**Background**

We build slitting and packing lines for steel coils. Our customers need an electric rail transfer cart with a lifting V-cradle, to carry coils between lines and take them from benches beside the track. We will order 40 carts a year.

**Goals**

- Carry and lift a coil of 2,000 kg. Coils are 600 to 1,000 mm across on a 500 mm bore, up to 1,500 mm wide, and set within 200 mm of the cart's middle lengthwise.
- Accept coils rolled on sideways from benches 650 to 880 mm above the rail head.
- Cover an 80 m track in 5 minutes, raise a full load in 30 seconds, and make four loaded trips an hour.
- Stop within 150 mm from full speed.
- Work from a pendant or by radio anywhere along the track.
- Hold the empty deck up safely for service.

**Constraints**

- Rails: 15 kg/m, head 43 mm wide, gauge 762 mm, fall up to 1 in 100. They carry 36 V AC. The cart may draw 1,400 W continuously.
- Bench edges stand 600 mm from the track's centre line, on one side. Below 400 mm the trackside is clear to 725 mm on both sides.
- Length at most 2,250 mm. Mass at most 1,800 kg, because a 2 t crane lifts the cart.
- Indoor halls with steel dust and splashes, 0 to 40 °C.
- EN 1570-1 applies to the lift. Say what the site must fence.
- Works cost: aim for 14,000 euro.
- The maker is a steel fabrication and machining shop. Its large weldments hold about ±3 mm, and 40 carts a year pay for no press tools.

# The design

**Where the coil can stand**

The coil sets the loads, and I check it in two places. In the cradle it is nearly central. While it rolls on from a bench, all 19.6 kN stands at the deck's edge, outside the rail. I expect the cart to weigh about 1,600 kg, so 3,600 kg moves in all.

The benches lie beside the track, so the coil's axis and the valley run along the cart. A symmetric V is the obvious shape. With both shoulders 106 mm above the deck plate, though, the lowered sill would be 669 mm above the rail, higher than the lowest bench. With both at 57 mm, little would stop a coil that arrives with speed. I therefore make the bench side 57 mm high and the far side 106 mm. The lowered sill is then 620 mm above the rail, and 300 mm of lift takes it to 920 mm.

The valley lies 100 mm toward the bench. The low shoulder reaches 575 mm from the centre line and leaves a 25 mm gap to the bench. Both faces slope 13 degrees. A coil touches them at R × sin 13°, which is 67 to 112 mm from the valley's middle and well inside both slopes.

A coil on the edge stands 172 mm outside the rail's middle and tips with 3.4 kN m. The cart resists with 15.7 kN × 0.402 m = 6.3 kN m.

The cradle tops are 8 mm S355 on ribs at 310 mm pitch. A 2 t coil of the largest diameter is about 430 mm wide, so it always covers a rib.

**Lifting from 110 mm of height**

With the deck down, the scissor's pins differ by only 110 mm in height over 1,200 mm legs, an angle of 5.3 degrees. A horizontal cylinder at the foot would need load / tan 5.3°, about 270 kN. Screw jacks at the corners would need a shared drive, which the price doesn't allow. I use two upright catalogue cylinders under the valley and let the scissor only guide.

Payload, deck and half the scissor come to about 25.1 kN. Two 50 mm bores have 3,927 mm², so they need 64 bar. The relief valve opens at 75 bar, or 29.4 kN. At 3.5 l/min the deck rises 15 mm/s. The pump runs for 20 s per lift, so it needs no cooler.

A plain tee gives both cylinders one pressure, and the scissor takes any offset. A coil on the edge is 475 mm from the valley and makes 9.3 kN m of roll. The deck's pins are about 0.59 m apart, and one on each side may have to take it all. With the coil's lengthwise offset, that is about 17.5 kN on a pin. That bends the pin to about 150 MPa and a leg beside its tie to about 140 MPa, at most half their yield. The fatigue of the leg's weld to the tie and the acetal block's creep are still to be worked out. The inner legs are tied by two 160 x 80 boxes, because the deck's level depends on their torsion. Pins run in PTFE-lined bushes and the feet slide in acetal blocks, all dry, since grease would hold the steel dust. Each block has at least 10 mm of raceway to spare against the weldments' ±3 mm.

The cylinders hang through pads on cross beams. Each has a ball collar and a ball eye, so it takes no side load. A check valve holds the deck and a hose-burst valve sits at each cylinder.

**A chassis from sawn tube**

Hollow section, sawn and welded, suits 40 carts a year, the price and the crane's limit. Two long beams, 160 x 80 x 12, lie directly over the axle boxes. At relief pressure each cross beam carries 7.35 kN, which gives about 22 MPa. That bends the more heavily loaded long beam with 2.6 kN m, about 23 MPa. A coil on the edge of the lowered deck is worse. At mid-length it bends the long beam and the frame tube on it with 20.6 kN × 1.2 m / 4 = 6.2 kN m, about 35 MPa. The beam's 12 mm wall also takes M8 threads 1.5 diameters deep.

Welding can't hold the axles parallel. Each axle box therefore bolts to a thick plate that is faced, bored and tapped after welding. Rubber pads carry the wheel load, and turned spacers take the bolts' clamp and locate the box.

The skirts are eight laser-cut 3 mm panels on M6 screws. Four S355 eyes take the crane. If only two carry, each sees 7.8 kN on 16 x 36 mm, which is 14 MPa.

**Wheels that are also the pickup**

A plain steel axle would short the two rails, and insulating one side alone would leave the frame on one pole, so every wheel is insulated. Collector shoes would rub along rails covered in steel dust. I press each wheel on a 5 mm laminate sleeve between laminate washers, and a carbon brush runs on a brass ring on its hub.

The wheels are sand-cast in 42CrMo4, because the tread needs hardening and 160 a year pay for no die. The axles are C45. With a coil on the edge and off centre, one bearing carries about 17.7 kN. The bearing is 84 mm outside the rail's middle, so the 60 mm seat sees 1.5 kN m, or 70 MPa, standing still. Rolling with the coil in the valley, it sees about 45 MPa. The 22210 spherical bearings accept a bent axle and a frame that is out of line.

**Travel**

For a start out of a dirty rail joint I allow 5 % of the weight, and 1 % more for the fall: 2,120 N, or 265 N m at a 250 mm wheel. A 1 kW motor gives 6.4 N m, and 6.4 × 58.7 × 0.85 = 320 N m. At 1,500 rpm the cart would run 20 m/min; the controller holds it to 17, because of the stop. The reducer's hollow shaft sits on the axle, so there is no chain to guard or tension. A torque arm with a rubber bush ties it to a long beam. With the coil off centre toward the idle axle, the driven wheels still carry 14.4 kN and grip with 2,160 N at a friction of 0.15. One driven axle saves a second gearmotor, but 2 % to spare on a guessed friction doesn't show that it is enough. If a loaded start slips, the idle axle must be driven too.

The 10 N m brake can hold more than the driven wheels can grip. At a friction of 0.15 they slow the cart at 0.74 m/s², which takes 54 mm from 17 m/min. Another 17 mm passes while the brake closes.

**Electrics that unplug**

The rails feed a rectifier and capacitors, and these feed the motor controller and the pump. All but the pump sits in one drawer, under the end frame to save length. The drawer has no vents, because steel dust would get in. Its rectifier's heat sink stands outside, and I estimate a 20 K rise inside.

Two keyed connectors let the drawer be tested on a bench. Each has 24 signal poles: with 12, only two would be free in all, and the lamp end's stop button needs four. Its cables roll in a loop of 61.5 mm radius through the 180 mm draw, and most then run under hoops on the long beams. The hoses bend at 90 mm against an allowed 75 mm.

Two-channel stops cut travel, lift and brake current. Each end of the cart has a stop button in their chain, because a bystander at the lamp end has neither pendant nor handset. Two limit switches for each direction first slow the cart and then stop it.

**Building and servicing it**

The chassis is welded, machined and painted first. The wheelsets are bolted under it, then brush gear and drawer go in. Cylinders and scissor are pinned to the upturned deck on a bench. The whole lift is lowered in and its four feet are pinned from the sides. Skirts go on last. For service, two props swing up under the empty deck from 255 mm of lift, worked by handles at the cart's sides.

**Check against the brief**

- Payload and lift: the force is met by calculation, 26.7 kN needed with the seals' friction and 29.4 kN at the relief valve; the scissor's two checks above are open. A load test follows.
- Coil sizes: met; 1,500 mm and 200 mm off either way need 1,900 of the cradle's 1,916 mm.
- Benches: met, 620 to about 915 mm, where a switch stops the pump.
- Track time: 4.7 minutes at the 17 m/min that the stop needs, without ramps and creep, which have 17 s left; to be timed with a full load. Lift time: met, 20 s.
- Four trips an hour: 38 minutes of travel out and back; motor heating is to be tested.
- Stop: from 17 m/min, 71 mm calculated on level, dry rail, and about 107 mm down the fall with the idle axle leading and the coil off centre toward it, as braking then takes another 1.2 kN off the driven wheels; to be tested, above all on greasy rail. From 20 m/min these would be 96 and 145 mm, and below a friction of about 0.14 the worse case would pass 150 mm. The controller therefore holds full speed to 17 m/min, which is good down to about 0.11. If the test finds less grip, the idle axle needs a brake too.
- Power: 36 V × 35 A is 1,260 W. Losses and coils bring it to nearly 1,400 W, so it is to be tested. Brief peaks while accelerating can reach 1,500 W. The buyer must say whether the supply allows that; otherwise the controller's 35 A input limit must come down.
- Rails: met; the flanges have 3 mm of play on each side of the 762 mm gauge.
- Width: met, 659 mm of 725 each side over the switch rollers, and 575 mm of 600 at the bench.
- Length: met, about 2,042 mm of 2,250 over the keys and the lamp end's stop button, which stands out 30 mm.
- Mass: about 1,600 kg, an estimate; to be weighed.
- Pendant and radio: the pendant plugs into the cart and goes along; the radio is to be tested. The aerial looks out at the control end, so range will be least toward the other end.
- Service support: met for the empty deck only; with all 5.5 kN on one prop, its stud sees about 38 of S235's 235 MPa.
- Dust, splashes and heat: the drawer is gasketed, and may reach about 60 °C inside in a 40 °C hall; to be tested. The motor is only IP44, which lets fine dust in; it must become IP54.
- EN 1570-1: missed by the cart alone. The 10 mm joint under the deck and the 6 mm gaps between the legs can crush. Hold-to-run control, sounders and a pause 120 mm above the frame reduce the risk, but the site must fence the lift wherever the deck is raised or lowered, and the track beside the benches, where the passing cart leaves only 25 mm. The deck's rim must also get a trip edge that stops it from sinking; this may need a deeper joint, and the sill has 30 mm to spare below the lowest bench.
- Cost: not costed; to be added up against 14,000 euro before release.

One more question is open. With a coil on its edge, the raised deck may dip about 9 mm there, which is an estimate. The buyer has yet to say whether the benches allow that step; if not, the inner ties must be stiffer.

**Open points**

The model that follows doesn't have these changes yet:

- Trip edge on the deck: holds up release. Still to be worked out are an edge that gives way by more than the deck sinks while the valve shuts, the depth of joint that it needs, and its lead from the moving deck to the drawer, whose connectors have 22 signal poles free.
- Travel motor: IP54 instead of IP44.

design.py (build123d, millimetres) builds the pieces and their assembly, and ends with product, the parts list, where each made piece names the folder of its shop programs. Its other words: bodies: what moves as one, the first standing still; joins: how the copies of a body hold; joints: a tree, each at 0 in the pose drawn; after: joints that move first; stops: copies that meet at the end of a range; loops: pins that close a linkage; couples: gears, screws, belts and cables; rolls: how it runs on the floor; cables: drawn only; order: each copy with the way it comes from, and how far; show: about six seconds of the product at work; along: threaded on before the wire is fixed; carries: the load of its use; yearly: how many are made in a year; spec: the ratings, loads, sizes and flows of such a product; drives: what moves each axis; tools: tool points with their payload; unit: two parts of one bought reducer or screw. Part 1 of 4:

FILE: design.py
"""2 t low-voltage rail transfer cart with a lifting V-cradle.

X runs across the cart, Y along it (lamp end at -Y, control end at +Y)."""
import math
from functools import cache

from build123d import *


# ---------------------------------------------------------------- chassis
LENGTH, WIDTH = 2000, 1100
RAIL_TOP = 20  # the flanges reach this far below the rail head
GAUGE, RAIL_HEAD = 762, 43  # 15 kg/m light rail on 762 gauge
FRAME_Z, FRAME, FRAME_WALL, FRAME_R = 375, 100, 8, 9
FRAME_TOP = FRAME_Z + FRAME
BEAM_L, BEAM_W, BEAM_H, BEAM_WALL, BEAM_R, BEAM_IN = 1830, 160, 80, 12, 14, 355  # long beams
BEAM_X, BEAM_Z = BEAM_IN + BEAM_W / 2, FRAME_Z - BEAM_H
CROSS_L, CROSS_W, CROSS_H, CROSS_WALL, CROSS_R, CROSS_OFF = 2 * (BEAM_IN + BEAM_W), 60, 120, 8, 12, 70
VENT_D = 5  # vents the closed tubes for welding
CAP_T, CAP_DROP, CAP_TOE, CROSS_CAP_T = 10, 55, 30, 4
EYE_X, EYE_Z, EYE_T, EYE_R, EYE_HOLE, EYE_OUT = (GAUGE + RAIL_HEAD) / 2, 322, 16, 38, 40, 32
REST_L, REST_W, REST_T, REST_Y = 80, 40, 10, 840
HOOP_W, HOOP_H, HOOP_L, HOOP_T, HOOP_X, HOOP_PITCH = 80, 36, 25, 3, 407, 400
CABLE_BAR_L, CABLE_BAR_W, CABLE_BAR_T, CABLE_BAR_X, CABLE_BAR_Y = 290, 25, 5, 250, 715  # the drawer's cables are laced to two such bars, the hoses to a third
CLEAR = {3: 3.4, 4: 4.5, 5: 5.5, 6: 6.6, 8: 9, 10: 11, 12: 13.5, 16: 17.5}  # clearance holes
LEAD_IN = 1

# ---------------------------------------------------------------- skirts and what stands on them
SKIRT_T, SKIRT_Z = 3, RAIL_TOP + 50
SKIRT_H = FRAME_Z - 2 - SKIRT_Z
INNER_X, INNER_Y = WIDTH / 2 - SKIRT_T, LENGTH / 2 - SKIRT_T
POST, POST_WALL, STRAP_T, STRAP_W, SEAM_W, SEAM_T, TAB = 50, 6, 8, 30, 60, 12, 40  # posts and rails behind the skirts
POST_H = FRAME_Z - SKIRT_Z
SCREW_LOW, SCREW_HIGH, SCREW_IN = 16, 280, 27  # skirt screws: over the lower edge, from the corners
MIDDLE_Y, MIDDLE_L, SEAM_GAP, SEAM_SCREW = 55, 600, 1, 12  # the side skirts' pattern lies toward the control end
WINDOW_X, WINDOW_W, WINDOW_H, WINDOW_R = 410, 180, 104, 12
LAMP_WINDOW_W, LAMP_WINDOW_H, LAMP_WINDOW_R = 82, 70, 8
LAMP_SILLS = {-1: (0, 253), 1: (335, 165)}  # x and z of the lamp window's sill at each end
SHELF_W, SHELF_L, SHELF_DROP, SHELF_T, SHELF_SCREW_X, SHELF_SCREW_DROP, LAMP_IN = 68, 66, 24, 2, 24, 14, 36
LAMP_D, LAMP_BASE_H, LAMP_H = 54, 16, 55
FAR_STOP_X, FAR_STOP_Z = -100, 300  # the lamp end's stop button
LOUVRE_OFF, LOUVRE_Z, LOUVRE_SLOT = 705, 243, 6
LOUVRE_EYE, LOUVRE_ARC, LOUVRE_ARC_W, LOUVRE_RIM = 62, 86, 20, 126
LOUVRE_TOP, LOUVRE_HALF, LOUVRE_PORT_W, LOUVRE_PORT_H = 78, 152, 84, 29
STANDOFF_Y, STANDOFF_Z, STANDOFF_H, STANDOFF_OUT, STANDOFF_T = 390, 107, 64, 62, 4
STANDOFF_FOOT, STANDOFF_LIP, STANDOFF_SEAT = 70, 46, 27
STANDOFF_SCREWS = [(59, 3), (59, 22)]  # from the web, over the middle
SWITCH_Y, SWITCH_Z, SWITCH_W, SWITCH_H, SWITCH_D, SWITCH_SHAFT = 535, 56, 28, 76, 25, 12
SWITCH_SCREWS = [(-9, 52), (9, 68)]
GROMMET_Y, GROMMET_Z, GROMMET_D, LEAD_RISE = 440, 186, 28, 35

# ---------------------------------------------------------------- deck and cradle
DECK_L, DECK_T, DECK_LIP, DECK_APRON = 1924, 8, 3, 25
JOIST_W, JOIST_H, JOIST_WALL, JOIST_R = 50, 90, 6, 7
DECK_Z = FRAME_TOP + REST_T
DECK_TOP = DECK_Z + JOIST_H + DECK_T
DECK_IN = WIDTH - 2 * JOIST_W
DECK_CROSS_Y = 760
VALLEY_X, VALLEY_GAP, SLOPE = -100, 44, 13
CRADLE_L, CRADLE_T, CRADLE_R, WALL_T, RIB_T, WALL_IN, END_IN = 1916, 8, 20, 6, 8, 20, 4
WINGS = {1: (98, 538), -1: (49, 453)}  # rise and reach of the wing on each side of the valley
RIB_PITCH = 310
END_SHORT = {1: 12, -1: 5}  # the tops overhang the end plates by this
STITCH_PITCH, STITCH_GAP, STITCH_RELIEF = 130, 70, 2  # edges that stand on the deck are relieved between their stitch welds
WALL_L = CRADLE_L - 2 * (END_IN + RIB_T)

# ---------------------------------------------------------------- wheelsets
WHEELBASE, TREAD_D = 1200, 250
FLANGE_D = TREAD_D + 2 * RAIL_TOP
AXLE_Z = FLANGE_D / 2
AXLE_D, GEAR_SEAT_D, WHEEL_SEAT_D, JOURNAL_D = 80, 65, 60, 50
SHOULDER_X, THRUST_T, WASHER_T, WASHER_D, HUB_L, COLLAR_L = 307, 8, 5, 100, 128, 22
HUB_X = SHOULDER_X + THRUST_T + WASHER_T
COLLAR_X, COLLAR_FLANGE_D, COLLAR_FLANGE_T = HUB_X + HUB_L + WASHER_T, 85, 3.5
BEARING_X, BEARING_D, BEARING_W, FLOAT = COLLAR_X + COLLAR_L, 90, 23, 3  # 22210 spherical roller bearing
AXLE_END = BEARING_X + BEARING_W - 1
AXLE_THREAD, AXLE_DRILL = 28, 35
HUB_D, HUB_BORE, RING_SEAT_D, RING_SEAT_L, RING_D, RING_L = 116, 70, 108, 28, 126, 26
FLANGE_FROM, FLANGE_T, WEB_FROM, WEB_TO, RIM_IN, WEB_DRAFT = 40, 18, 56, 112, 204, 4
WHEEL_PRESS, SLIP = 0.09, 0.05  # interference of the wheels' parts, and play, on the diameter
KEY_W, KEY_H, KEY_L, KEYWAY = 18, 11, 110, 7  # DIN 6885 A
END_PLATE_D, END_PLATE_T = 62, 12
HOUSING_X, HOUSING_W, HOUSING_D, HOUSING_H = 460, 50, 130, 80
FOOT_L, FOOT_T, FOOT_BOLT, SPOTFACE_D, SPOTFACE = 230, 28, 90, 34, 2
SEAL_D, SEAL_W = 80, 10  # lip seal 60 x 80 x 10
SEAT_FROM = BEARING_X - FLOAT - HOUSING_X
COVER_T, COVER_RECESS, COVER_PCD, COVER_THREAD, COVER_DRILL, END_PLAY = 16, 12, 110, 18, 23, 0.4
SPIGOT_L = HOUSING_X + HOUSING_W - (BEARING_X + BEARING_W + FLOAT + END_PLAY)
NIPPLE_FACE_D, NIPPLE_FACE, NIPPLE_DROP = 14, 1, 19  # under the housing; the nipple's head looks out below the skirt
GREASE_OUTLET_D = 4  # each box is packed full; spent grease leaves through the middle of its cover, away from the wheel's insulation
# The wheel's load goes through the rubber pad, which gives 0.4 more under the payload. The bolts, grade 8.8, clamp only the two spacers,
# which stand in bored seats of the locating plate; the housing's foot slides on them and is located by them.
PAD_T, PAD_GAP, SPACER_D, SPACER_BORE, SPACER_L = 10, 9.8, 27, 17, 50
SPACER_SEAT = SPACER_L - FOOT_T - PAD_GAP
LOCATOR_W, LOCATOR_THREAD, LOCATOR_DRILL = 60, 42, 48
LOCATOR_T = BEAM_Z - (AXLE_Z + HOUSING_H + PAD_GAP)

# ---------------------------------------------------------------- current pickup
BRUSH_L, BRUSH_W, BRUSH_T, BRUSH_OUT = 32, 25, 16, 4
HOLDER_L, HOLDER_W, HOLDER_H, POCKET_L, POCKET_R, POCKET_PLAY = 70, 56, 22, 52, 4.5, 0.2
HOLDER_SCREWS, TERMINAL_AT, BRAID_SLOT = [(35, -20.5), (35, 20.5)], 61, (20, 24, 6)  # the slot's middle, length, width
HOLDER_FROM = RING_D / 2 + BRUSH_OUT
SPRING_D, SPRING_WIRE, SPRING_FREE, SPRING_SEAT = 12, 1, 44, 6
SPRING_L = POCKET_L - BRUSH_L + BRUSH_OUT + SPRING_SEAT
CARRIER_T, CARRIER_BOLTS = 12, (150, 185)

# ---------------------------------------------------------------- travel drive
DRIVE_X, DRIVE_TILT, CASE_W, CASE_R, CASE_NOSE_R, HOLLOW_OUT = 165, 8, 134, 92, 70, 8
STAGES = [(20, 80), (30, 110), (40, 160)]  # pitch diameters of pinion and wheel, from the motor on
SHAFT_AT = [sum((a + b) / 2 for a, b in STAGES[k:]) for k in range(4)]
MOTOR_RPM, RATIO = 1500, math.prod(b / a for a, b in STAGES)
B5_D, B5_PCD, B5_SPIGOT, B5_T, ADAPTER_T, MOTOR_SHAFT = 200, 165, 130, 12, 14, 24  # IEC B5 flange
MOTOR_D, MOTOR_L = 140, 270
ARM_T, ARM_EYE, ARM_EYE_R, ARM_TUBE_D, ARM_TUBE_WALL, ARM_TUBE_PLAY = 12, (285, -150), 42, 60, 6, 0.4
# With the gearmotor's weight the arm's eye bears 1.3 kN at rated torque and 2.3 kN at peak: 1.1 and 1.9 MPa on the rubber round the bush's sleeve.
ARM_BUSH_D, ARM_BUSH_L, ARM_RUBBER_L, ARM_SLEEVE_D, TORQUE_BOLT = 50, 48, 42, 28, 16
ARM_BOLTS = [(x, y) for x in (170, 230) for y in (-40, 40)]
TORQUE_BOSS_D = 45
TORQUE_BOSS_L = BEAM_IN - (DRIVE_X + CASE_W + (ARM_T + ARM_BUSH_L) / 2)

# ---------------------------------------------------------------- lift
STROKE = 300
LEG_L, LEG_T, LEG_MID, LEG_END_R, LEG_GAP = 1200, 30, 110, 35, 6
TRACK_L, TRACK_H, TRACK_W, TRACK_Y, KEEPER_T, KEEPER_SLOT = 230, 80, 40, 566, 6, 34
# The weldments hold a track to +-3. Its block has 14 to spare with the deck down, and 10 with it raised.
RACEWAY_L, RACEWAY_H, RACEWAY_DEPTH, RACEWAY_R, PIN_WAY = 172, 64, 28, 9, 40
KEEPER_SCREWS, KEEPER_SINK, KEEPER_THREAD, KEEPER_DRILL = [(-100, 0), (100, 0)], 13.44, 14, 17  # countersunk for ISO 10642 M6
TRACK_OUT = TRACK_W + KEEPER_T
LOW_PIN_Z, HIGH_PIN_Z = BEAM_Z + BEAM_H / 2, DECK_Z - TRACK_H / 2
LEG_ANGLE = math.asin((HIGH_PIN_Z - LOW_PIN_Z) / LEG_L)
PIN_Y, MID_PIN_Z = LEG_L / 2 * math.cos(LEG_ANGLE), (LOW_PIN_Z + HIGH_PIN_Z) / 2
OUTER_IN = BEAM_IN - TRACK_OUT - LEG_GAP - LEG_T  # inner faces of the legs
INNER_IN = OUTER_IN - LEG_GAP - LEG_T
TIE_D, TIE_WALL, OUTER_TIE = 60, 8, 480
TORSION_W, TORSION_H, TORSION_R, INNER_TIE = 160, 80, 12, 140  # the inner ties are torsion boxes: the deck rolls 2 mrad for each kN m
PIN_D, PIN_L, PIN_NOSE, PIN_HEAD_D, PIN_HEAD_T, PIN_SCREW = 30, 64, 3, 64, 8, 24
FOOT_PIN_SINK_D, FOOT_PIN_SINK, PIN_CAP_D, PIN_CAP_T = 20, 14, 70, 10  # the four foot pins go in from outside, through the long beams
BUSH_D, BUSH_L, BUSH_FLANGE_D, BUSH_FLANGE_T = 34, 26, 42, 2  # PTFE-lined flanged bush, ISO 3547, in an H7 seat; it runs dry
SHIM_D, SHIM_BORE, SHIM_T = 45, 35, 3.5  # DIN 988 rings behind each flange, 0 to 7 in all, picked to leave 0.5 beside the leg
BOSS_D, BOSS_WALL, BOSS_OUT, BOSS_HOLE, LUG_FOOT = 48, 8, 7, 48.2, 100
BOSS_L = BEAM_IN + BEAM_W + BOSS_OUT - OUTER_IN
BLOCK_L, BLOCK_PLAY, BLOCK_CORNER, BLOCK_BORE = 80, 0.8, 8, PIN_D + 0.1  # acetal, which runs dry
BLOCK_H, BLOCK_T = RACEWAY_H - BLOCK_PLAY, RACEWAY_DEPTH - BLOCK_PLAY
# Two inductive switches look at an outer leg, and are closed while it covers them. It leaves the first at 110 of lift: above that the cart creeps,
# and there the sinking deck pauses, 120 over the frame. It leaves the second at 295, which stops the pump. Each is set in an upright slot.
SENSORS_AT = {"down": (-130, 412), "top": (150, 416)}  # y and z
SENSOR_D, SENSOR_L, SENSOR_THREAD, SENSOR_GAP, SENSOR_NUT_T, SENSOR_PLUG, SENSOR_LEAD = 18, 70, 60, 4, 4, 14, 20
PERCH_W, PERCH_H, PERCH_T, PERCH_Z, PERCH_SLOT_Z, PERCH_SLOT_L = 40, 110, 6, 390, 412, 44
# Each cylinder hangs by a ball collar in a cone of its pad and has a ball eye, so that it takes no side load.
RAM_Y, RAM_BORE, RAM_D, RAM_ROD, RAM_SPARE = 310, 50, 63, 30, 10  # the piston has RAM_SPARE left when the deck lies on its pads
RAM_PAD_L, RAM_PAD_W, RAM_PAD_T, RAM_HOLE, RAM_CONE, RAM_BALL_R = 180, 140, 20, 70, 8, 55
COLLAR_EARS_L, COLLAR_EARS_W, COLLAR_EARS_T, COLLAR_EARS_Z = 150, 96, 20, 3
RAM_BOLT, RAM_BOLT_D, RAM_BOLT_L, RAM_BOLT_THREAD, RAM_BOLT_HOLE = 60, 12, 25, 16, 15  # two shoulder screws keep it there, and let it swing 1.5 degrees
RAM_Z, RAM_EYE_Z, RAM_PORT = BEAM_Z + RAM_PAD_T, DECK_Z + JOIST_H / 2, 232
RAM_EYE_R, RAM_EYE_T, RAM_EYE_W, EYE_BALL_D = 36, 18, 22, 40.7  # spherical plain bearing GE 30
BAR_T, BAR_BORE = 20, PIN_D + 0.4  # the bars are drilled before welding; the pin does not turn in them
BAR_OFF = (RAM_EYE_W + BAR_T) / 2 + 1
STRINGER_L = DECK_CROSS_Y - JOIST_W / 2 - (RAM_Y + BAR_OFF + BAR_T / 2)
TRAY_X, TRAY_L, TRAY_H, TRAY_T, TRAY_R = 95, 270, 210, 8, 10
TRAY_HALF, TRAY_FLOOR = RAM_Y - CROSS_OFF - CROSS_W / 2, SKIRT_Z + TRAY_T
PACK_BOLTS, PACK_FOOT, PACK_AXIS, PACK_PORT = [(x, y) for x in (-22, 22) for y in (-85, 85)], 8, 110, 85
TEE_L, TEE_BRANCH_AT, TEE_BRANCH, ELBOW_AT, VALVE_L = 50, 25, 26, 18, 42
UNION_D, UNION_THREAD, UNION_FLATS, UNION_NUT = 16, 9, 19, 16  # 24 degree cone unions, ISO 8434-1, 8S: M16 x 1.5
HOSE_D, HOSE_BORE, HOSE_R, HOSE_END_L, HOSE_LEAD, FERRULE_D = 12, 6, 90, 45, 25, 18  # EN 857 1SC DN6, which may bend to R75; it runs straight out of each ferrule
# Two props swing up under the middle joist and hold the deck for work beneath it. Each comes down with its heel on a stop, its weight and
# the joist well past its stud. It passes the joist from 255 of lift, and is worked by a handle that reaches to the cart's side
PROP_L, PROP_W, PROP_T, PROP_PLAY, PROP_Y, PROP_Z, PROP_SWING = 295, 50, 20, 0.5, 45, 436, 97
PROP_HEEL, PROP_KNEE = 105, 150
HANDLE_W, HANDLE_T, HANDLE_Y = 30, 6, 185
STUD_D, STUD_SHOULDER_D, STUD_SHOULDER, STOP_D = 20, 32, 6, 25
STUD_L = STUD_SHOULDER + PROP_T + 2 * PROP_PLAY
HANDLE_L = FRAME + STUD_SHOULDER + PROP_PLAY

# ---------------------------------------------------------------- control drawer
RECESS_W, RECESS_Z, JAMB, JAMB_WALL, JAMB_R = 490, 115, 40, 6, 7
RECESS_TAB_X, RECESS_TAB_L, RECESS_TAB_W, RECESS_TAB_T = 47, 80, 30, 8  # under the frame, over the stop button
HANGER_T, HANGER_L, HANGER_Z = 12, 170, 185
SLIDE_Y, SLIDE_Z, SLIDE_L, SLIDE_H, SLIDE_T, DRAW = 840, 215, 250, 45, 13, 180
SLIDE_OUTER_SCREWS, SLIDE_INNER_SCREWS = [(x, y) for x in (-30, 95) for y in (-12, 12)], (-80, 60)
# The drawer is shut against dust and splashes. Its 0.53 m2 of steel shed the 60 W that are lost inside at the motor's full power with 20 K of rise.
BOX_W, BOX_H, BOX_Z, BOX_FRONT, BOX_T = RECESS_W - 2 * SLIDE_T, 186, 122, 980, 4
BOX_BACK, BACK_T = 700, 4
BOX_Y, TUB_L, BOX_FLOOR = (BOX_FRONT + BOX_BACK) / 2, BOX_FRONT - BOX_BACK - BOX_T - BACK_T, BOX_Z + BOX_T
TUB_Y = BOX_BACK + BACK_T + TUB_L / 2
MOUTH_W, MOUTH_L, MOUTH_R, RIM_L, RIM_Y = 416, 244, 6, TUB_L + BOX_T, TUB_Y + BOX_T / 2  # the rim that is welded on top
GASKET_T, GASKET_GAP, GASKET_IN = 6, 4, 2  # stuck in the lid, and squeezed by a third
LID_T, LID_LIP, LID_Z, LID_SHOULDER_D, LID_HOLE = 2, 14, BOX_Z + BOX_H + GASKET_GAP, 5.5, 6
TONGUE_W, TONGUE_L, TONGUE_PITCH, TONGUE_PLAY = 40, 7, 190, 1  # three tongues in the drawer's back hold the lid's far edge down
LID_SCREWS = [(x, BOX_Y + y) for x in (-217, 217) for y in (5, 110)]  # all stand clear of the frame when the drawer is out
CONTROL_Z, CONTROL_PITCH, CONTROL_HOLE, KNOB_Z, SOCKET_SCREW = 235, 94, 22.5, 268, 12.5
KEY_X, STOP_X, SELECTOR_X, SOCKET_X = [CONTROL_PITCH * k for k in (1.5, 0.5, -0.5, -1.5)]
SOCKET_D, SOCKET_OUT, BRIDGE_D, BRIDGE_FROM, BRIDGE_TO = 22, 15, 25, 8, 19  # the pendant's socket, and the bridging plug on its M22 x 1 thread
SOCKET_BORE, SOCKET_DEPTH, SOCKET_POLES, SOCKET_PCD = 17, 10, 9, 10  # five poles for the buttons, four for the stop
LATCH_X, LATCH_Z, LATCH_AXIS, LATCH_THROW = 173, 147, 6, 22
LATCH_SCREWS = [(x, y) for x in (-45, 45) for y in (-9.5, 9.5)]
# On the drawer's back: a keyed connector for the cables of each side, and the rectifier's heat sink with its fins upright
INLET_X, INLET_Z, INLET_L, INLET_W, INLET_H, HOOD_H = 158, 265, 93, 43, 29, 62  # heavy-duty connector, size 16 B
INLET_FLANGE_L, INLET_FLANGE_T, INLET_CUT, INLET_SCREWS = 113, 4, (86, 35), [(x, y) for x in (-51.5, 51.5) for y in (-16, 16)]
SINK_Z, SINK_L, SINK_H, SINK_BASE, SINK_FIN, SINK_PITCH, SINK_FINS = 220, 150, 45, 8, 2.5, 11, 14
SINK_SCREWS, RECTIFIER_SCREW, RECTIFIER_WINDOW = [(x, y) for x in (-55, 55) for y in (-55, 55)], 33, (48, 86)
# The aerial stands on the lid's front edge, its ground plane, and looks out through the top of the recess, which is wider than half a wave (346)
AERIAL_X, AERIAL_Y, AERIAL_D, AERIAL_H, AERIAL_STUD, AERIAL_NUT_T = -120, 942, 46, 18, 12, 4
CAPACITORS = [f"Capacitor-{k}" for k in (1, 2, 3)]
UNITS = {  # on the drawer's floor: middle, and the offset of the two feet
    "Motor controller-1": ((-122, 768), (76, 0)), "Breaker-1": ((-8, 792), (0, 46)),
    **{copy: ((52 + 68 * k, 790), (0, 39)) for k, copy in enumerate(CAPACITORS)},
    "Safety relay-1": ((92, 900), (0, 55)), "Main contactor-1": ((134, 880), (0, 33)), "Pump contactor-1": ((184, 880), (0, 33)),
    "Converter-1": ((12, 892), (0, 36)), "Receiver-1": ((-52, 878), (0, 41)), "Brake resistor-1": ((160, 944), (32, 0))}
BOARD_AT, BOARD_L, BOARD_W, BOARD_T, BOARD_PILLAR = (-145, 891), 120, 130, 1.6, 12
BOARD_HOLES = [(x, y) for x in (-55, 55) for y in (-60, 60)]
PLUG_PITCH, PLUG_H = 3.81, 8.5  # keyed plug-in terminals on the board: each one's first pin
PLUGS = {"limits": (-46, -57), "sensors": (-11, -57), "field": (17, -57), "controller": (-52, -44), "coils": (25, -44), "supply": (48, -44),
         "pendant": (-47, 57), "selector": (-23, 57), "radio": (-6, 57), "safety": (26, 57), "key": (48, 44)}

X, Y, Z = Vector(1, 0, 0), Vector(0, 1, 0), Vector(0, 0, 1)
FOOTED, HUNG = (Align.CENTER, Align.CENTER, Align.MIN), (Align.CENTER, Align.CENTER, Align.MAX)
SIDES, CORNERS = (1, -1), [(1, -1), (-1, -1), (1, 1), (-1, 1)]  # the first two corners are at the drive axle


# ================================================================ shapes that many pieces share
def tube(length, w, h, wall, r, mitred=False, vented=False):
    """Hollow section along X; mitres leave the +Y side long."""
    with BuildPart() as p:
        with BuildSketch(Plane.YZ):
            RectangleRounded(w, h, r)
            RectangleRounded(w - 2 * wall, h - 2 * wall, r - wall, mode=Mode.SUBTRACT)
        extrude(amount=length / 2 + w * mitred, both=True)
        if mitred:
            with BuildSketch():
                Polygon((w - length / 2, -w), (length / 2 - w, -w), (length / 2 + w, w), (-length / 2 - w, w), align=None)
            extrude(amount=h, both=True, mode=Mode.INTERSECT)
        if vented:
            with Locations((0, 0, -h / 2)):
                Cylinder(VENT_D / 2, 3 * wall, mode=Mode.SUBTRACT)
    return p.part


def plate(w, h, t, holes=(), r=0):
    """Rectangular plate about z = 0, with holes (x, y, diameter)."""
    with BuildPart() as p:
        with BuildSketch():
            RectangleRounded(w, h, r) if r else Rectangle(w, h)
            pierce(holes)
        extrude(amount=t / 2, both=True)
    return p.part


def pierce(holes):
    """Takes holes (x, y, diameter) out of the sketch in hand."""
    for x, y, d in holes:
        with Locations((x, y)):
            Circle(d / 2, mode=Mode.SUBTRACT)


def ring(outer, bore, length, lead_in=0):
    """Ring that stands on z = 0."""
    with BuildPart() as p:
        Cylinder(outer / 2, length, align=FOOTED)
        Hole(bore / 2)
        if lead_in:
            chamfer(p.edges().filter_by(GeomType.CIRCLE), lead_in)
    return p.part


def turned(*profile):
    """Solid of revolution about Z from (radius, z) corners."""
    with BuildPart() as p:
        with BuildSketch(Plane.XZ):
            Polygon(*profile, align=None)
        revolve(axis=Axis.Z)
    return p.part


def folded(path, t, r, width):
    """Sheet whose underside follows path in the XZ plane, bent with inner radius r; its width lies along Y."""
    under = [Vector(*point) for point in path]
    left = [Z.cross(b - a).normalized() for a, b in zip(under, under[1:])]
    over = [point + (m + n) * (t / (1 + m.dot(n))) for point, m, n in zip(under, left[:1] + left, left + left[-1:])]
    with BuildPart() as p:
        with BuildSketch(Plane.XZ) as section:
            Polygon(*[(v.X, v.Y) for v in under + over[::-1]], align=None)
            for k in range(1, len(path) - 1):
                inside, outside = (over, under) if left[k - 1].cross(left[k]).Z > 0 else (under, over)
                fillet(section.vertices().sort_by_distance(inside[k])[0], r)
                fillet(section.vertices().sort_by_distance(outside[k])[0], r + t)
        extrude(amount=width / 2, both=True)
    return p.part


def circle_of(pcd, count, start=45):
    return [(pcd / 2 * math.cos(a), pcd / 2 * math.sin(a)) for a in (math.radians(start + 360 * k / count) for k in range(count))]


def rims(part, d, z):
    """The round edges of that diameter at that height."""
    return [e for e in part.edges().filter_by(GeomType.CIRCLE) if abs(2 * e.radius - d) < 0.01 and abs(e.arc_center.Z - z) < 0.01]


# ================================================================ chassis weldment
def make_frame_side():
    return tube(LENGTH - FRAME, FRAME, FRAME, FRAME_WALL, FRAME_R, mitred=True)


def make_frame_end():
    return tube(WIDTH - FRAME, FRAME, FRAME, FRAME_WALL, FRAME_R, mitred=True, vented=True)


def make_long_beam():
    with BuildPart() as p:
        add(tube(BEAM_L, BEAM_W, BEAM_H, BEAM_WALL, BEAM_R))
        with Locations(Plane.XZ.offset(BEAM_W / 2)), Locations(*[(s * (WHEELBASE / 2 + u), 0) for s in SIDES for u in CARRIER_BOLTS]):
            Hole(4, 2 * BEAM_WALL)  # M8 for the brush carriers
        with Locations(Plane.XZ), Locations(*[(s * PIN_Y, 0) for s in SIDES]):
            Hole(BOSS_HOLE / 2)  # one takes the pivot boss; the sliding foot's pin goes in through the other
    return p.part


def make_cross_beam():
    return tube(CROSS_L, CROSS_W, CROSS_H, CROSS_WALL, CROSS_R, vented=True)


def make_cross_cap():
    return plate(CROSS_W - CROSS_WALL, CROSS_H - CROSS_WALL, CROSS_CAP_T, r=CROSS_R - CROSS_WALL / 2)


def make_beam_cap():
    half = BEAM_W / 2
    with BuildPart() as p:
        with BuildSketch() as outline:
            Polygon((-half, BEAM_H), (-half, 0), (-half - CAP_TOE, 0), (-half - CAP_TOE, -CAP_DROP), (half, -CAP_DROP), (half, BEAM_H), align=None)
            fillet(outline.vertices().filter_by(lambda v: v.Y < 1), 6)
        extrude(amount=CAP_T / 2, both=True)
    return p.part


def make_lifting_eye():
    with BuildPart() as p:
        with BuildSketch():
            with BuildLine():
                Polyline((0, EYE_R), (-EYE_OUT, EYE_R), (-EYE_OUT, -EYE_R), (0, -EYE_R))
                ThreePointArc((0, -EYE_R), (EYE_R, 0), (0, EYE_R))
            make_face()
            Circle(EYE_HOLE / 2, mode=Mode.SUBTRACT)
        extrude(amount=EYE_T / 2, both=True)
    return p.part


def make_locating_plate():
    with BuildPart() as p:
        Box(FOOT_L, LOCATOR_W, LOCATOR_T)
        with Locations(*[(s * FOOT_BOLT, 0, LOCATOR_T / 2) for s in SIDES]):
            Hole(SPACER_D / 2, SPACER_SEAT)  # H7
            Hole(8, LOCATOR_THREAD)  # M16
            Hole(7, LOCATOR_DRILL)
        chamfer(rims(p.part, SPACER_D, LOCATOR_T / 2), LEAD_IN)
    return p.part


def make_cylinder_pad():
    with BuildPart() as p:
        add(plate(RAM_PAD_L, RAM_PAD_W, RAM_PAD_T, [(0, 0, RAM_HOLE), *[(s * RAM_BOLT, 0, RAM_BOLT_HOLE) for s in SIDES]], r=10))
        chamfer(rims(p.part, RAM_HOLE, RAM_PAD_T / 2), RAM_CONE)  # the seat of the cylinder's ball collar
    return p.part


def make_rest_pad():
    return plate(REST_L, REST_W, REST_T)


def make_corner_post():
    with BuildPart() as p:
        with BuildSketch():
            Polygon((0, 0), (POST, 0), (POST, POST_WALL), (POST_WALL, POST_WALL), (POST_WALL, POST), (0, POST), align=None)
        extrude(amount=POST_H)
        for leg in (Plane.XZ, Plane.YZ):
            with Locations(leg), Locations(*[(SCREW_IN - SKIRT_T, z) for z in (SCREW_LOW, SCREW_HIGH)]):
                Hole(3)  # M6
    return p.part


def make_seam_post():
    height = POST_H - STRAP_W
    return plate(height, SEAM_W, SEAM_T, [(SCREW_HIGH - STRAP_W - height / 2, s * SEAM_SCREW, 6) for s in SIDES])


def make_side_rail():
    screws = [y for y, z in SIDE_SCREWS if z == SCREW_LOW and abs(y) < INNER_Y - POST]
    return plate(2 * (INNER_Y - POST), STRAP_W, STRAP_T, [(y, SCREW_LOW - STRAP_W / 2, 6) for y in screws])


def make_end_rail():
    return plate(2 * (INNER_X - POST), STRAP_W, STRAP_T, [(0, SCREW_LOW - STRAP_W / 2, 6)])


def make_skirt_tab():
    return plate(STRAP_W, TAB, SEAM_T, [(0, SCREW_HIGH - POST_H + TAB / 2, 6)])


def make_door_post():
    """X is up and +Z faces the skirt; the cross hole takes the barrel bolt."""
    with BuildPart() as p:
        add(tube(POST_H, JAMB, JAMB, JAMB_WALL, JAMB_R))
        with Locations(*[(z - POST_H / 2, 0, JAMB / 2) for z in (SCREW_LOW, SCREW_HIGH)]):
            Hole(3, 2 * JAMB_WALL)  # M6
        with Locations(Plane.XZ), Locations((LATCH_Z - SKIRT_Z - POST_H / 2, BOX_FRONT + LATCH_AXIS - INNER_Y + JAMB / 2)):
            Hole(4.5)
    return p.part


def make_sill():
    return tube(RECESS_W, JAMB, JAMB, JAMB_WALL, JAMB_R, vented=True)


def make_recess_tab():
    return plate(RECESS_TAB_L, RECESS_TAB_W, RECESS_TAB_T)


def make_drawer_hanger():
    """About the middle of the slide that it carries."""
    front, low, top = INNER_Y - JAMB - SLIDE_Y, HANGER_Z - SLIDE_Z, FRAME_Z - SLIDE_Z
    with BuildPart() as p:
        with BuildSketch():
            Polygon((front - HANGER_L, low), (front, low), (front, top), (LENGTH / 2 - FRAME - SLIDE_Y, top), (front - HANGER_L, -low), align=None)
            pierce([(x, y, CLEAR[4]) for x, y in SLIDE_OUTER_SCREWS])
        extrude(amount=HANGER_T / 2, both=True)
    return p.part


def make_track():
    """Along X with its back on z = 0. It is welded at its two solid ends, clear of the raceway."""
    with BuildPart() as p:
        Box(TRACK_L, TRACK_H, TRACK_W, align=FOOTED)
        with BuildSketch(Plane.XY.offset(TRACK_W)):
            RectangleRounded(RACEWAY_L, RACEWAY_H, RACEWAY_R)
        extrude(amount=-RACEWAY_DEPTH, mode=Mode.SUBTRACT)
        with Locations((PIN_Y - TRACK_Y, 0)):
            Hole(PIN_WAY / 2)  # lets the foot pin in
        with Locations(*[(x, y, TRACK_W) for x, y in KEEPER_SCREWS]):
            Hole(3, KEEPER_THREAD)  # M6
            Hole(2.5, KEEPER_DRILL)
    return p.part


def make_sensor_bracket():
    with BuildPart() as p:
        with BuildSketch():
            RectangleRounded(PERCH_W, PERCH_H, 4)
            with Locations((0, PERCH_SLOT_Z - PERCH_Z)):
                SlotOverall(PERCH_SLOT_L, SENSOR_D + 0.5, rotation=90, mode=Mode.SUBTRACT)
        extrude(amount=PERCH_T / 2, both=True)
    return p.part


def make_track_keeper():
    """Screwed over a track; the pin of the sliding block runs in its slot."""
    with BuildPart() as p:
        with BuildSketch():
            RectangleRounded(TRACK_L, TRACK_H - 8, 4)
            SlotCenterToCenter(RACEWAY_L - BLOCK_L, KEEPER_SLOT, mode=Mode.SUBTRACT)
        extrude(amount=KEEPER_T / 2, both=True)
        with Locations(*[(x, y, KEEPER_T / 2) for x, y in KEEPER_SCREWS]):
            CounterSinkHole(CLEAR[6] / 2, KEEPER_SINK / 2, counter_sink_angle=90)
    return p.part


def make_pivot_boss():
    """Goes through both walls of a long beam. The two are reamed in line from outside, after welding."""
    with BuildPart() as p:
        Cylinder(BOSS_D / 2, BOSS_L, align=HUNG)
        Hole(BUSH_D / 2)
        chamfer(rims(p.part, BUSH_D, 0), LEAD_IN)
    return p.part


def make_torque_boss():
    """Tapped after welding, in a jig that stands on the drive axle's locating plates."""
    with BuildPart() as p:
        Cylinder(TORQUE_BOSS_D / 2, TORQUE_BOSS_L, align=HUNG)
        Hole(TORQUE_BOLT / 2)  # M16
        chamfer(rims(p.part, TORQUE_BOSS_D, 0), LEAD_IN)
    return p.part


TRAY_PATH = [(-TRAY_HALF, TRAY_H), (-TRAY_HALF, 0), (TRAY_HALF, 0), (TRAY_HALF, TRAY_H)]


def make_pump_tray():
    """X lies along the cart."""
    with BuildPart() as p:
        add(folded(TRAY_PATH, TRAY_T, TRAY_R, TRAY_L))
        with Locations(*[(y, -x) for x, y in PACK_BOLTS]):
            Hole(4)  # M8
    return p.part


HOOP_PATH = [(-HOOP_W / 2, HOOP_H), (-HOOP_W / 2, 0), (HOOP_W / 2, 0), (HOOP_W / 2, HOOP_H)]


def make_cable_hoop():
    return folded(HOOP_PATH, HOOP_T, HOOP_T, HOOP_L)


def make_cable_bar():
    return plate(CABLE_BAR_L, CABLE_BAR_W, CABLE_BAR_T)


# ================================================================ skirts: y = 0 is the lower edge, but mid-height on the middle panels
LAMP_END_SCREWS = [(x, z) for x in (SCREW_IN - WIDTH / 2, 0, WIDTH / 2 - SCREW_IN) for z in (SCREW_LOW, SCREW_HIGH)]
CONTROL_END_SCREWS = [(s * x, z) for s in SIDES for x in ((RECESS_W + JAMB) / 2, WIDTH / 2 - SCREW_IN) for z in (SCREW_LOW, SCREW_HIGH)]
SEAMS = {end: MIDDLE_Y + end * MIDDLE_L / 2 for end in SIDES}
MIDDLE_SCREWS = [(seam - end * SEAM_SCREW, z) for end, seam in SEAMS.items() for z in (SCREW_LOW, SCREW_HIGH)]
PANEL_SCREWS = {end: [(seam + end * SEAM_SCREW, SCREW_HIGH), (round((seam + end * LENGTH / 2) / 2), SCREW_LOW), *[(end * (LENGTH / 2 - SCREW_IN), z) for z in (SCREW_LOW, SCREW_HIGH)]]
                for end, seam in SEAMS.items()}
SIDE_SCREWS = MIDDLE_SCREWS + PANEL_SCREWS[1] + PANEL_SCREWS[-1]


def end_skirt(end, screws):
    lamp_x, sill = LAMP_SILLS[end][0], LAMP_SILLS[end][1] - SKIRT_Z
    with BuildPart() as p:
        with BuildSketch():
            with Locations((0, SKIRT_H / 2)):
                RectangleRounded(WIDTH, SKIRT_H, 3)
            with Locations(*[(s * WINDOW_X, SKIRT_H) for s in SIDES]):  # the crane's hooks reach the eyes here
                RectangleRounded(WINDOW_W, 2 * WINDOW_H, WINDOW_R, mode=Mode.SUBTRACT)
            with Locations((lamp_x, sill + LAMP_WINDOW_H / 2)):
                RectangleRounded(LAMP_WINDOW_W, LAMP_WINDOW_H, LAMP_WINDOW_R, mode=Mode.SUBTRACT)
            if end > 0:
                with Locations((0, SKIRT_H)):
                    RectangleRounded(RECESS_W, 2 * (SKIRT_Z + SKIRT_H - RECESS_Z), 3, mode=Mode.SUBTRACT)
            else:
                pierce([(FAR_STOP_X, FAR_STOP_Z - SKIRT_Z, CONTROL_HOLE)])
            pierce([(x, z, CLEAR[6]) for x, z in screws])
            pierce([(lamp_x + s * SHELF_SCREW_X, sill + SHELF_T - SHELF_SCREW_DROP, CLEAR[5]) for s in SIDES])
        extrude(amount=SKIRT_T / 2, both=True)
    return p.part


def make_lamp_end_skirt():
    return end_skirt(-1, LAMP_END_SCREWS)


def make_control_end_skirt():
    return end_skirt(1, CONTROL_END_SCREWS)


def make_middle_skirt():
    return plate(MIDDLE_L - SEAM_GAP, SKIRT_H, SKIRT_T, [(y - MIDDLE_Y, z - SKIRT_H / 2, CLEAR[6]) for y, z in MIDDLE_SCREWS], r=2)


def louvre():
    """The openings of a side skirt, about their centre."""
    def arc_slot(radius, width, start, end):
        a, b = [Vector(1, 0).rotate(Axis.Z, angle) for angle in (start, end)]
        mid = Vector(1, 0).rotate(Axis.Z, (start + end) / 2)
        near, far = radius - width / 2, radius + width / 2
        with BuildSketch() as slot:
            with BuildLine():
                ThreePointArc(a * near, mid * near, b * near)
                Line(b * near, b * far)
                ThreePointArc(b * far, mid * far, a * far)
                Line(a * far, a * near)
            make_face()
        return slot.sketch

    top, half, w = LOUVRE_TOP, LOUVRE_HALF, LOUVRE_SLOT
    start = LOUVRE_PORT_W / 2 + 2 * w
    with BuildSketch() as cuts:
        Polygon((start, top - w), (half - w, top - w), (half - w, 39), (half - 18, 27), (half - 14, 23), (half, 37), (half, top), (start, top), align=None)
        add(arc_slot(LOUVRE_ARC, LOUVRE_ARC_W, -86, 2))
        add(arc_slot(LOUVRE_RIM, w, -44, 4))
        add(arc_slot(LOUVRE_RIM, w, -87, -49))
        mirror(about=Plane.YZ)
        with Locations((0, top - LOUVRE_PORT_H / 2)):
            Rectangle(LOUVRE_PORT_W, LOUVRE_PORT_H)
        with Locations((0, -5)):
            Circle(LOUVRE_EYE / 2)
    return cuts.sketch


def side_skirt(end, switches=False):
    """The panel in front of a wheel, at the lamp end (-1) or the control end (1); x = 0 is the middle of the cart."""
    near, far = SEAMS[end] + end * SEAM_GAP / 2, end * (INNER_Y - SEAM_GAP / 2)
    switch_holes = [(GROMMET_Y, GROMMET_Z, GROMMET_D),
                    *[(STANDOFF_Y + u, STANDOFF_Z + v, CLEAR[5]) for u, v in STANDOFF_SCREWS],
                    *[(SWITCH_Y + u, SWITCH_Z + v, CLEAR[4]) for u, v in SWITCH_SCREWS]]
    with BuildPart() as p:
        with BuildSketch():
            with Locations(((near + far) / 2, SKIRT_H / 2)):
                RectangleRounded(abs(far - near), SKIRT_H, 2)
            with Locations((MIDDLE_Y + end * LOUVRE_OFF, LOUVRE_Z - SKIRT_Z)):
                add(louvre(), mode=Mode.SUBTRACT)
            pierce([(y, z, CLEAR[6]) for y, z in PANEL_SCREWS[end]])
            if switches:
                pierce([(end * y, z - SKIRT_Z, d) for y, z, d in switch_holes])
        extrude(amount=SKIRT_T / 2, both=True)
    return p.part


def make_long_side_skirt():
    return side_skirt(-1)


def make_short_side_skirt():
    return side_skirt(1)


def make_long_switch_skirt():
    return side_skirt(-1, switches=True)


def make_short_switch_skirt():
    return side_skirt(1, switches=True)


SHELF_PATH = [(0, -SHELF_DROP), (0, 0), (SHELF_L, 0)]


def make_lamp_bracket():
    """x = 0 lies on the skirt; the shelf reaches in through the window."""
    with BuildPart() as p:
        add(folded(SHELF_PATH, SHELF_T, SHELF_T, SHELF_W))
        with Locations((LAMP_IN, 0)):
            Hole(CLEAR[10] / 2)
        with Locations(Plane.YZ), Locations(*[(s * SHELF_SCREW_X, -SHELF_SCREW_DROP) for s in SIDES]):
            Hole(CLEAR[5] / 2)
    return p.part


STANDOFF_PATH = [(0, STANDOFF_FOOT), (0, 0), (STANDOFF_OUT, 0), (STANDOFF_OUT, STANDOFF_LIP)]


def make_switch_bracket():
    """x = 0 lies on the skirt, +Y is down."""
    with BuildPart() as p:
        add(folded(STANDOFF_PATH, STANDOFF_T, STANDOFF_T, STANDOFF_H))
        with Locations(Plane.YZ), Locations(*[(-v, u) for u, v in STANDOFF_SCREWS]):
            Cylinder(CLEAR[5] / 2, 4 * STANDOFF_T, mode=Mode.SUBTRACT)
        with Locations(Plane.YZ.offset(STANDOFF_OUT)), Locations(*[(STANDOFF_Z - SWITCH_Z - v, STANDOFF_SEAT + u) for u, v in SWITCH_SCREWS]):
            Hole(CLEAR[4] / 2, 2 * STANDOFF_T)
    return p.part


# ================================================================ deck weldment
def make_deck_side():
    return tube(DECK_L - JOIST_W, JOIST_W, JOIST_H, JOIST_WALL, JOIST_R, mitred=True)


def make_deck_end():
    return tube(WIDTH - JOIST_W, JOIST_W, JOIST_H, JOIST_WALL, JOIST_R, mitred=True, vented=True)


def make_deck_joist():
    return tube(DECK_IN, JOIST_W, JOIST_H, JOIST_WALL, JOIST_R, vented=True)


def make_deck_stringer():
    return tube(STRINGER_L, JOIST_W, JOIST_H, JOIST_WALL, JOIST_R, vented=True)


def pin_seat(x, bore=PIN_D):
    """The bore of a pin, and the two M8 for its head or cap."""
    return [(x, 0, bore), (x - PIN_SCREW, 0, 8), (x + PIN_SCREW, 0, 8)]


def make_cylinder_bar():
    """Each pair is jigged on a mandrel and welded on its outer sides only."""
    with BuildPart() as p:
        add(plate(DECK_IN, JOIST_H, BAR_T, pin_seat(VALLEY_X, BAR_BORE)))
        chamfer(rims(p.part, BAR_BORE, BAR_T / 2), LEAD_IN)
    return p.part


def make_pivot_lug():
    top = DECK_Z - HIGH_PIN_Z
    with BuildPart() as p:
        with BuildSketch():
            with BuildLine():
                Polyline((LEG_END_R, 0), (LUG_FOOT / 2, top), (-LUG_FOOT / 2, top), (-LEG_END_R, 0))
                ThreePointArc((-LEG_END_R, 0), (0, -LEG_END_R), (LEG_END_R, 0))
            make_face()
            Circle(BUSH_D / 2, mode=Mode.SUBTRACT)
        extrude(amount=LEG_T / 2, both=True)
        chamfer(rims(p.part, BUSH_D, LEG_T / 2), LEAD_IN)
    return p.part


def make_deck_plate():
    return plate(WIDTH + DECK_LIP + DECK_APRON, DECK_L + 2 * DECK_LIP, DECK_T, r=3)


def wing_path(side):
    """Underside of a cradle top, from its toe in the valley."""
    rise, reach = WINGS[side]
    return [(0, 0), (rise / math.tan(math.radians(SLOPE)), rise), (reach, rise)]


def stitch_gaps(length):
    """The reliefs along an edge on the X axis, which has its middle at the origin."""
    with BuildSketch() as gaps:
        with GridLocations(STITCH_PITCH, 0, int((length - STITCH_PITCH + STITCH_GAP) // STITCH_PITCH), 1):
            Rectangle(STITCH_GAP, 2 * STITCH_RELIEF)
    return gaps.sketch


def wing_former(side, start, short, stitched=False):
    """Plate that fills a wing's section, from start to short of its edge."""
    _, knee, (reach, rise) = wing_path(side)
    with BuildPart() as p:
        with BuildSketch() as outline:
            Polygon((start, 0), (reach - short, 0), (reach - short, rise), knee, (start, start * math.tan(math.radians(SLOPE))), align=None)
            fillet(outline.vertices().sort_by_distance(knee)[0], 3 * CRADLE_R)
            if stitched:
                with Locations(((start + reach - short) / 2, 0)):
                    add(stitch_gaps(reach - short - start), mode=Mode.SUBTRACT)
        extrude(amount=RIB_T / 2, both=True)
    return p.part


def cradle_top(side):
    with BuildPart() as p:
        add(folded(wing_path(side), CRADLE_T, CRADLE_R, CRADLE_L))
        with BuildSketch(Plane((0, 0, 0), x_dir=Y, z_dir=Z.rotate(Axis.Y, -SLOPE))):
            add(stitch_gaps(CRADLE_L))
        extrude(amount=2 * CRADLE_T, both=True, mode=Mode.SUBTRACT)
    return p.part


def cradle_wall(side):
    rise = WINGS[side][0]
    with BuildPart() as p:
        with BuildSketch():
            Rectangle(WALL_L, rise)
            with Locations((0, -rise / 2)):
                add(stitch_gaps(WALL_L), mode=Mode.SUBTRACT)
        extrude(amount=WALL_T / 2, both=True)
    return p.part


def make_high_cradle_top():
    return cradle_top(1)


def make_low_cradle_top():
    return cradle_top(-1)


def make_high_cradle_end():
    return wing_former(1, 20, END_SHORT[1], stitched=True)


def make_low_cradle_end():
    return wing_former(-1, 20, END_SHORT[-1], stitched=True)


def make_high_cradle_rib():
    return wing_former(1, 40, WALL_IN + WALL_T)


def make_low_cradle_rib():
    return wing_former(-1, 40, WALL_IN + WALL_T)


def make_high_cradle_wall():
    return cradle_wall(1)


def make_low_cradle_wall():
    return cradle_wall(-1)


# ================================================================ scissor
def leg(holes):
    half = LEG_L / 2
    with BuildPart() as p:
        with BuildSketch():
            with BuildLine():
                for s in SIDES:
                    Polyline((-half, s * LEG_END_R), (-LEG_MID, s * LEG_MID / 2), (LEG_MID, s * LEG_MID / 2), (half, s * LEG_END_R))
                    ThreePointArc((s * half, -LEG_END_R), (s * (half + LEG_END_R), 0), (s * half, LEG_END_R))
            make_face()
            pierce(pin_seat(-half) + pin_seat(half) + holes)
        extrude(amount=LEG_T / 2, both=True)
        chamfer(rims(p.part, PIN_D, LEG_T / 2) + rims(p.part, BUSH_D, LEG_T / 2), LEAD_IN)
    return p.part


def make_inner_leg():
    return leg(pin_seat(0))


def make_outer_leg():
    return leg([(0, 0, BUSH_D)])


def make_inner_tie():
    return tube(2 * INNER_IN, TORSION_W, TORSION_H, TIE_WALL, TORSION_R, vented=True)

def make_outer_tie():
    with BuildPart() as p:
        with BuildSketch(Plane.YZ):
            Circle(TIE_D / 2)
            Circle(TIE_D / 2 - TIE_WALL, mode=Mode.SUBTRACT)
        extrude(amount=OUTER_IN, both=True)
        Cylinder(VENT_D / 2, TIE_D, align=HUNG, mode=Mode.SUBTRACT)
    return p.part


def make_pivot_pin():
    with BuildPart() as p:
        Cylinder(PIN_HEAD_D / 2, PIN_HEAD_T, align=FOOTED)
        Cylinder((PIN_D - SLIP) / 2, PIN_L, align=HUNG)
        chamfer(rims(p.part, PIN_HEAD_D, PIN_HEAD_T), LEAD_IN)
        chamfer(rims(p.part, PIN_D - SLIP, -PIN_L), PIN_NOSE)
        with Locations(*[(s * PIN_SCREW, 0) for s in SIDES]):
            Hole(CLEAR[8] / 2)
    return p.part


def make_foot_pin():
    """Its nose, at z = 0, stops on the cap; the screw goes through it."""
    with BuildPart() as p:
        Cylinder((PIN_D - SLIP) / 2, PIN_L, align=HUNG)
        with Locations(Plane((0, 0, -PIN_L), z_dir=-Z)):
            CounterBoreHole(CLEAR[12] / 2, FOOT_PIN_SINK_D / 2, FOOT_PIN_SINK)
        chamfer(rims(p.part, PIN_D - SLIP, 0), PIN_NOSE)
        chamfer(rims(p.part, PIN_D - SLIP, -PIN_L), LEAD_IN)
    return p.part


def make_pin_cap():
    with BuildPart() as p:
        with BuildSketch():
            Circle(PIN_CAP_D / 2)
            pierce([(0, 0, 12), *[(s * PIN_SCREW, 0, CLEAR[8]) for s in SIDES]])  # M12 in the middle
        extrude(amount=PIN_CAP_T)
    return p.part


def make_slide_block():
    with BuildPart() as p:
        Box(BLOCK_L, BLOCK_H, BLOCK_T, align=HUNG)
        chamfer(p.edges().filter_by(Axis.Z), BLOCK_CORNER)
        Hole(BLOCK_BORE / 2)
        chamfer(rims(p.part, BLOCK_BORE, 0) + rims(p.part, BLOCK_BORE, -BLOCK_T), LEAD_IN)
    return p.part


def make_service_prop():
    """As it stands raised: the stud is at the origin, +Y is up, and the joist bears halfway between stud and stop."""
    half = PROP_W / 2
    with BuildPart() as p:
        with BuildSketch() as outline:
            Polygon((half, 0), (half - PROP_Y, PROP_L), (-half - PROP_Y, PROP_L), (-half - PROP_Y, PROP_KNEE), (-PROP_HEEL, half), (-PROP_HEEL, 0), align=None)
            fillet(outline.vertices().filter_by(lambda v: v.X < 0), 5)
            with Locations(Rot(0, 0, 180)):
                Circle(half, arc_size=180, align=(Align.CENTER, Align.MIN))
            Circle((STUD_D + PROP_PLAY) / 2, mode=Mode.SUBTRACT)
        extrude(amount=PROP_T / 2, both=True)
    return p.part


def make_prop_handle():
    """With the prop stowed it lies on the frame, in the joint under the deck."""
    return plate(HANDLE_L, HANDLE_W, HANDLE_T)


def make_prop_stud():
    with BuildPart() as p:
        Cylinder(STUD_SHOULDER_D / 2, STUD_SHOULDER, align=FOOTED)
        Cylinder(STUD_D / 2, STUD_L, align=FOOTED)
        Hole(4)  # M8
        chamfer(rims(p.part, STUD_D, STUD_L), LEAD_IN / 2)
    return p.part


def make_prop_stop():
    with BuildPart() as p:
        Cylinder(STOP_D / 2, STUD_L, align=FOOTED)
    return p.part


# ================================================================ wheelsets: Z is the axle, and points outward
def wheel_section():
    """Corners (radius, z) of the wheel, from the inner end of its bore."""
    hub, rim, tread, flange = HUB_D / 2, RIM_IN / 2, TREAD_D / 2, FLANGE_D / 2
    root = FLANGE_FROM + FLANGE_T
    return [(HUB_BORE / 2, 0), ((RING_SEAT_D + WHEEL_PRESS) / 2, 0), ((RING_SEAT_D + WHEEL_PRESS) / 2, RING_SEAT_L), (hub, RING_SEAT_L),
            (hub + WEB_DRAFT, WEB_FROM), (rim - WEB_DRAFT, WEB_FROM), (rim, FLANGE_FROM), (flange, FLANGE_FROM), (flange, root - 4), (tread, root), (tread, HUB_L),
            (rim, HUB_L), (rim - WEB_DRAFT, WEB_TO), (hub + WEB_DRAFT, WEB_TO), (hub, HUB_L), (HUB_BORE / 2, HUB_L)]


def make_wheel():
    with BuildPart() as p:
        with BuildSketch(Plane.XZ) as section:
            Polygon(*wheel_section(), align=None)
            corner = lambda r, z: section.vertices().sort_by_distance((r, z))[0]
            fillet(section.vertices().filter_by(lambda v: min(abs(v.Y - WEB_FROM), abs(v.Y - WEB_TO)) < 0.01), 10)
            fillet(corner(TREAD_D / 2, FLANGE_FROM + FLANGE_T), 6)
            fillet(corner(FLANGE_D / 2, FLANGE_FROM + FLANGE_T), 6)
            chamfer([corner(TREAD_D / 2, HUB_L), corner(FLANGE_D / 2, FLANGE_FROM)], 3)
            chamfer([corner(HUB_BORE / 2, 0), corner(HUB_BORE / 2, HUB_L), corner(RING_SEAT_D / 2, 0)], LEAD_IN)
        revolve(axis=Axis.Z)
    return p.part


GEAR_SEAT_FROM = DRIVE_X - HOLLOW_OUT
KEY_AT = (GEAR_SEAT_FROM + SHOULDER_X) / 2


def axle(driven):
    seat, journal = WHEEL_SEAT_D + WHEEL_PRESS, JOURNAL_D + 0.01  # k6 under the bearings
    with BuildPart() as p:
        Cylinder(journal / 2, 2 * AXLE_END)
        Cylinder(seat / 2, 2 * (COLLAR_X - 1))
        Cylinder(AXLE_D / 2, 2 * SHOULDER_X)
        if driven:
            with Locations((0, 0, GEAR_SEAT_FROM)):
                add(ring(2 * AXLE_D, GEAR_SEAT_D - SLIP, SHOULDER_X - GEAR_SEAT_FROM), mode=Mode.SUBTRACT)
            with BuildSketch(Plane.YZ.offset(GEAR_SEAT_D / 2 - KEYWAY)), Locations((0, KEY_AT)):
                SlotOverall(KEY_L, KEY_W, rotation=90)
            extrude(amount=KEY_H, mode=Mode.SUBTRACT)
            chamfer(rims(p.part, GEAR_SEAT_D - SLIP, SHOULDER_X), LEAD_IN / 2)
        for s in SIDES:
            chamfer(rims(p.part, journal, s * AXLE_END) + rims(p.part, seat, s * (COLLAR_X - 1)), LEAD_IN)
            with Locations(Plane((0, 0, s * AXLE_END), z_dir=Z * s)):
                Hole(6, AXLE_THREAD)  # M12
                Hole(5.1, AXLE_DRILL)
    return p.part


def make_drive_axle():
    return axle(True)


def make_idle_axle():
    return axle(False)


def make_insulating_sleeve():
    return ring(HUB_BORE + WHEEL_PRESS, WHEEL_SEAT_D, HUB_L, LEAD_IN)


def disc(outer, bore, t):
    with BuildPart() as p:
        with BuildSketch():
            Circle(outer / 2)
            Circle(bore / 2, mode=Mode.SUBTRACT)
        extrude(amount=t)
    return p.part


def make_insulating_washer():
    return disc(WASHER_D, WHEEL_SEAT_D + 0.5, WASHER_T)


def make_thrust_ring():
    return disc(WASHER_D - 10, WHEEL_SEAT_D + 0.5, THRUST_T)


def make_locating_ring():
    return disc(BEARING_D - 0.4, SEAL_D + 1, FLOAT)


def make_axle_end_plate():
    return disc(END_PLATE_D, CLEAR[12], END_PLATE_T)


def make_slip_ring():
    return ring(RING_D, RING_SEAT_D, RING_L, LEAD_IN)


def make_seal_collar():
    with BuildPart() as p:
        Cylinder(COLLAR_FLANGE_D / 2, COLLAR_FLANGE_T, align=FOOTED)
        Cylinder(WHEEL_SEAT_D / 2, COLLAR_L, align=FOOTED)  # the lip seal runs here
        Hole((JOURNAL_D + 2 * SLIP) / 2)
        chamfer(rims(p.part, WHEEL_SEAT_D, COLLAR_L) + rims(p.part, JOURNAL_D + 2 * SLIP, 0), LEAD_IN)
    return p.part


def housing_outline(foot_stock=0):
    """Ring and foot of the axle box; +Y is up."""
    with BuildSketch() as outline:
        Circle(HOUSING_D / 2)
        Rectangle(HOUSING_D, HOUSING_H, align=(Align.CENTER, Align.MIN))
        with Locations((0, HOUSING_H - FOOT_T - SPOTFACE)):
            Rectangle(FOOT_L, FOOT_T + SPOTFACE + foot_stock, align=(Align.CENTER, Align.MIN))
        fillet(outline.vertices().filter_by(lambda v: abs(abs(v.X) - HOUSING_D / 2) < 0.01 and v.Y > 1), 6)
        fillet(outline.vertices().filter_by(lambda v: abs(v.X) > FOOT_L / 2 - 1 and v.Y < HOUSING_H - 1), 5)
    return outline.sketch
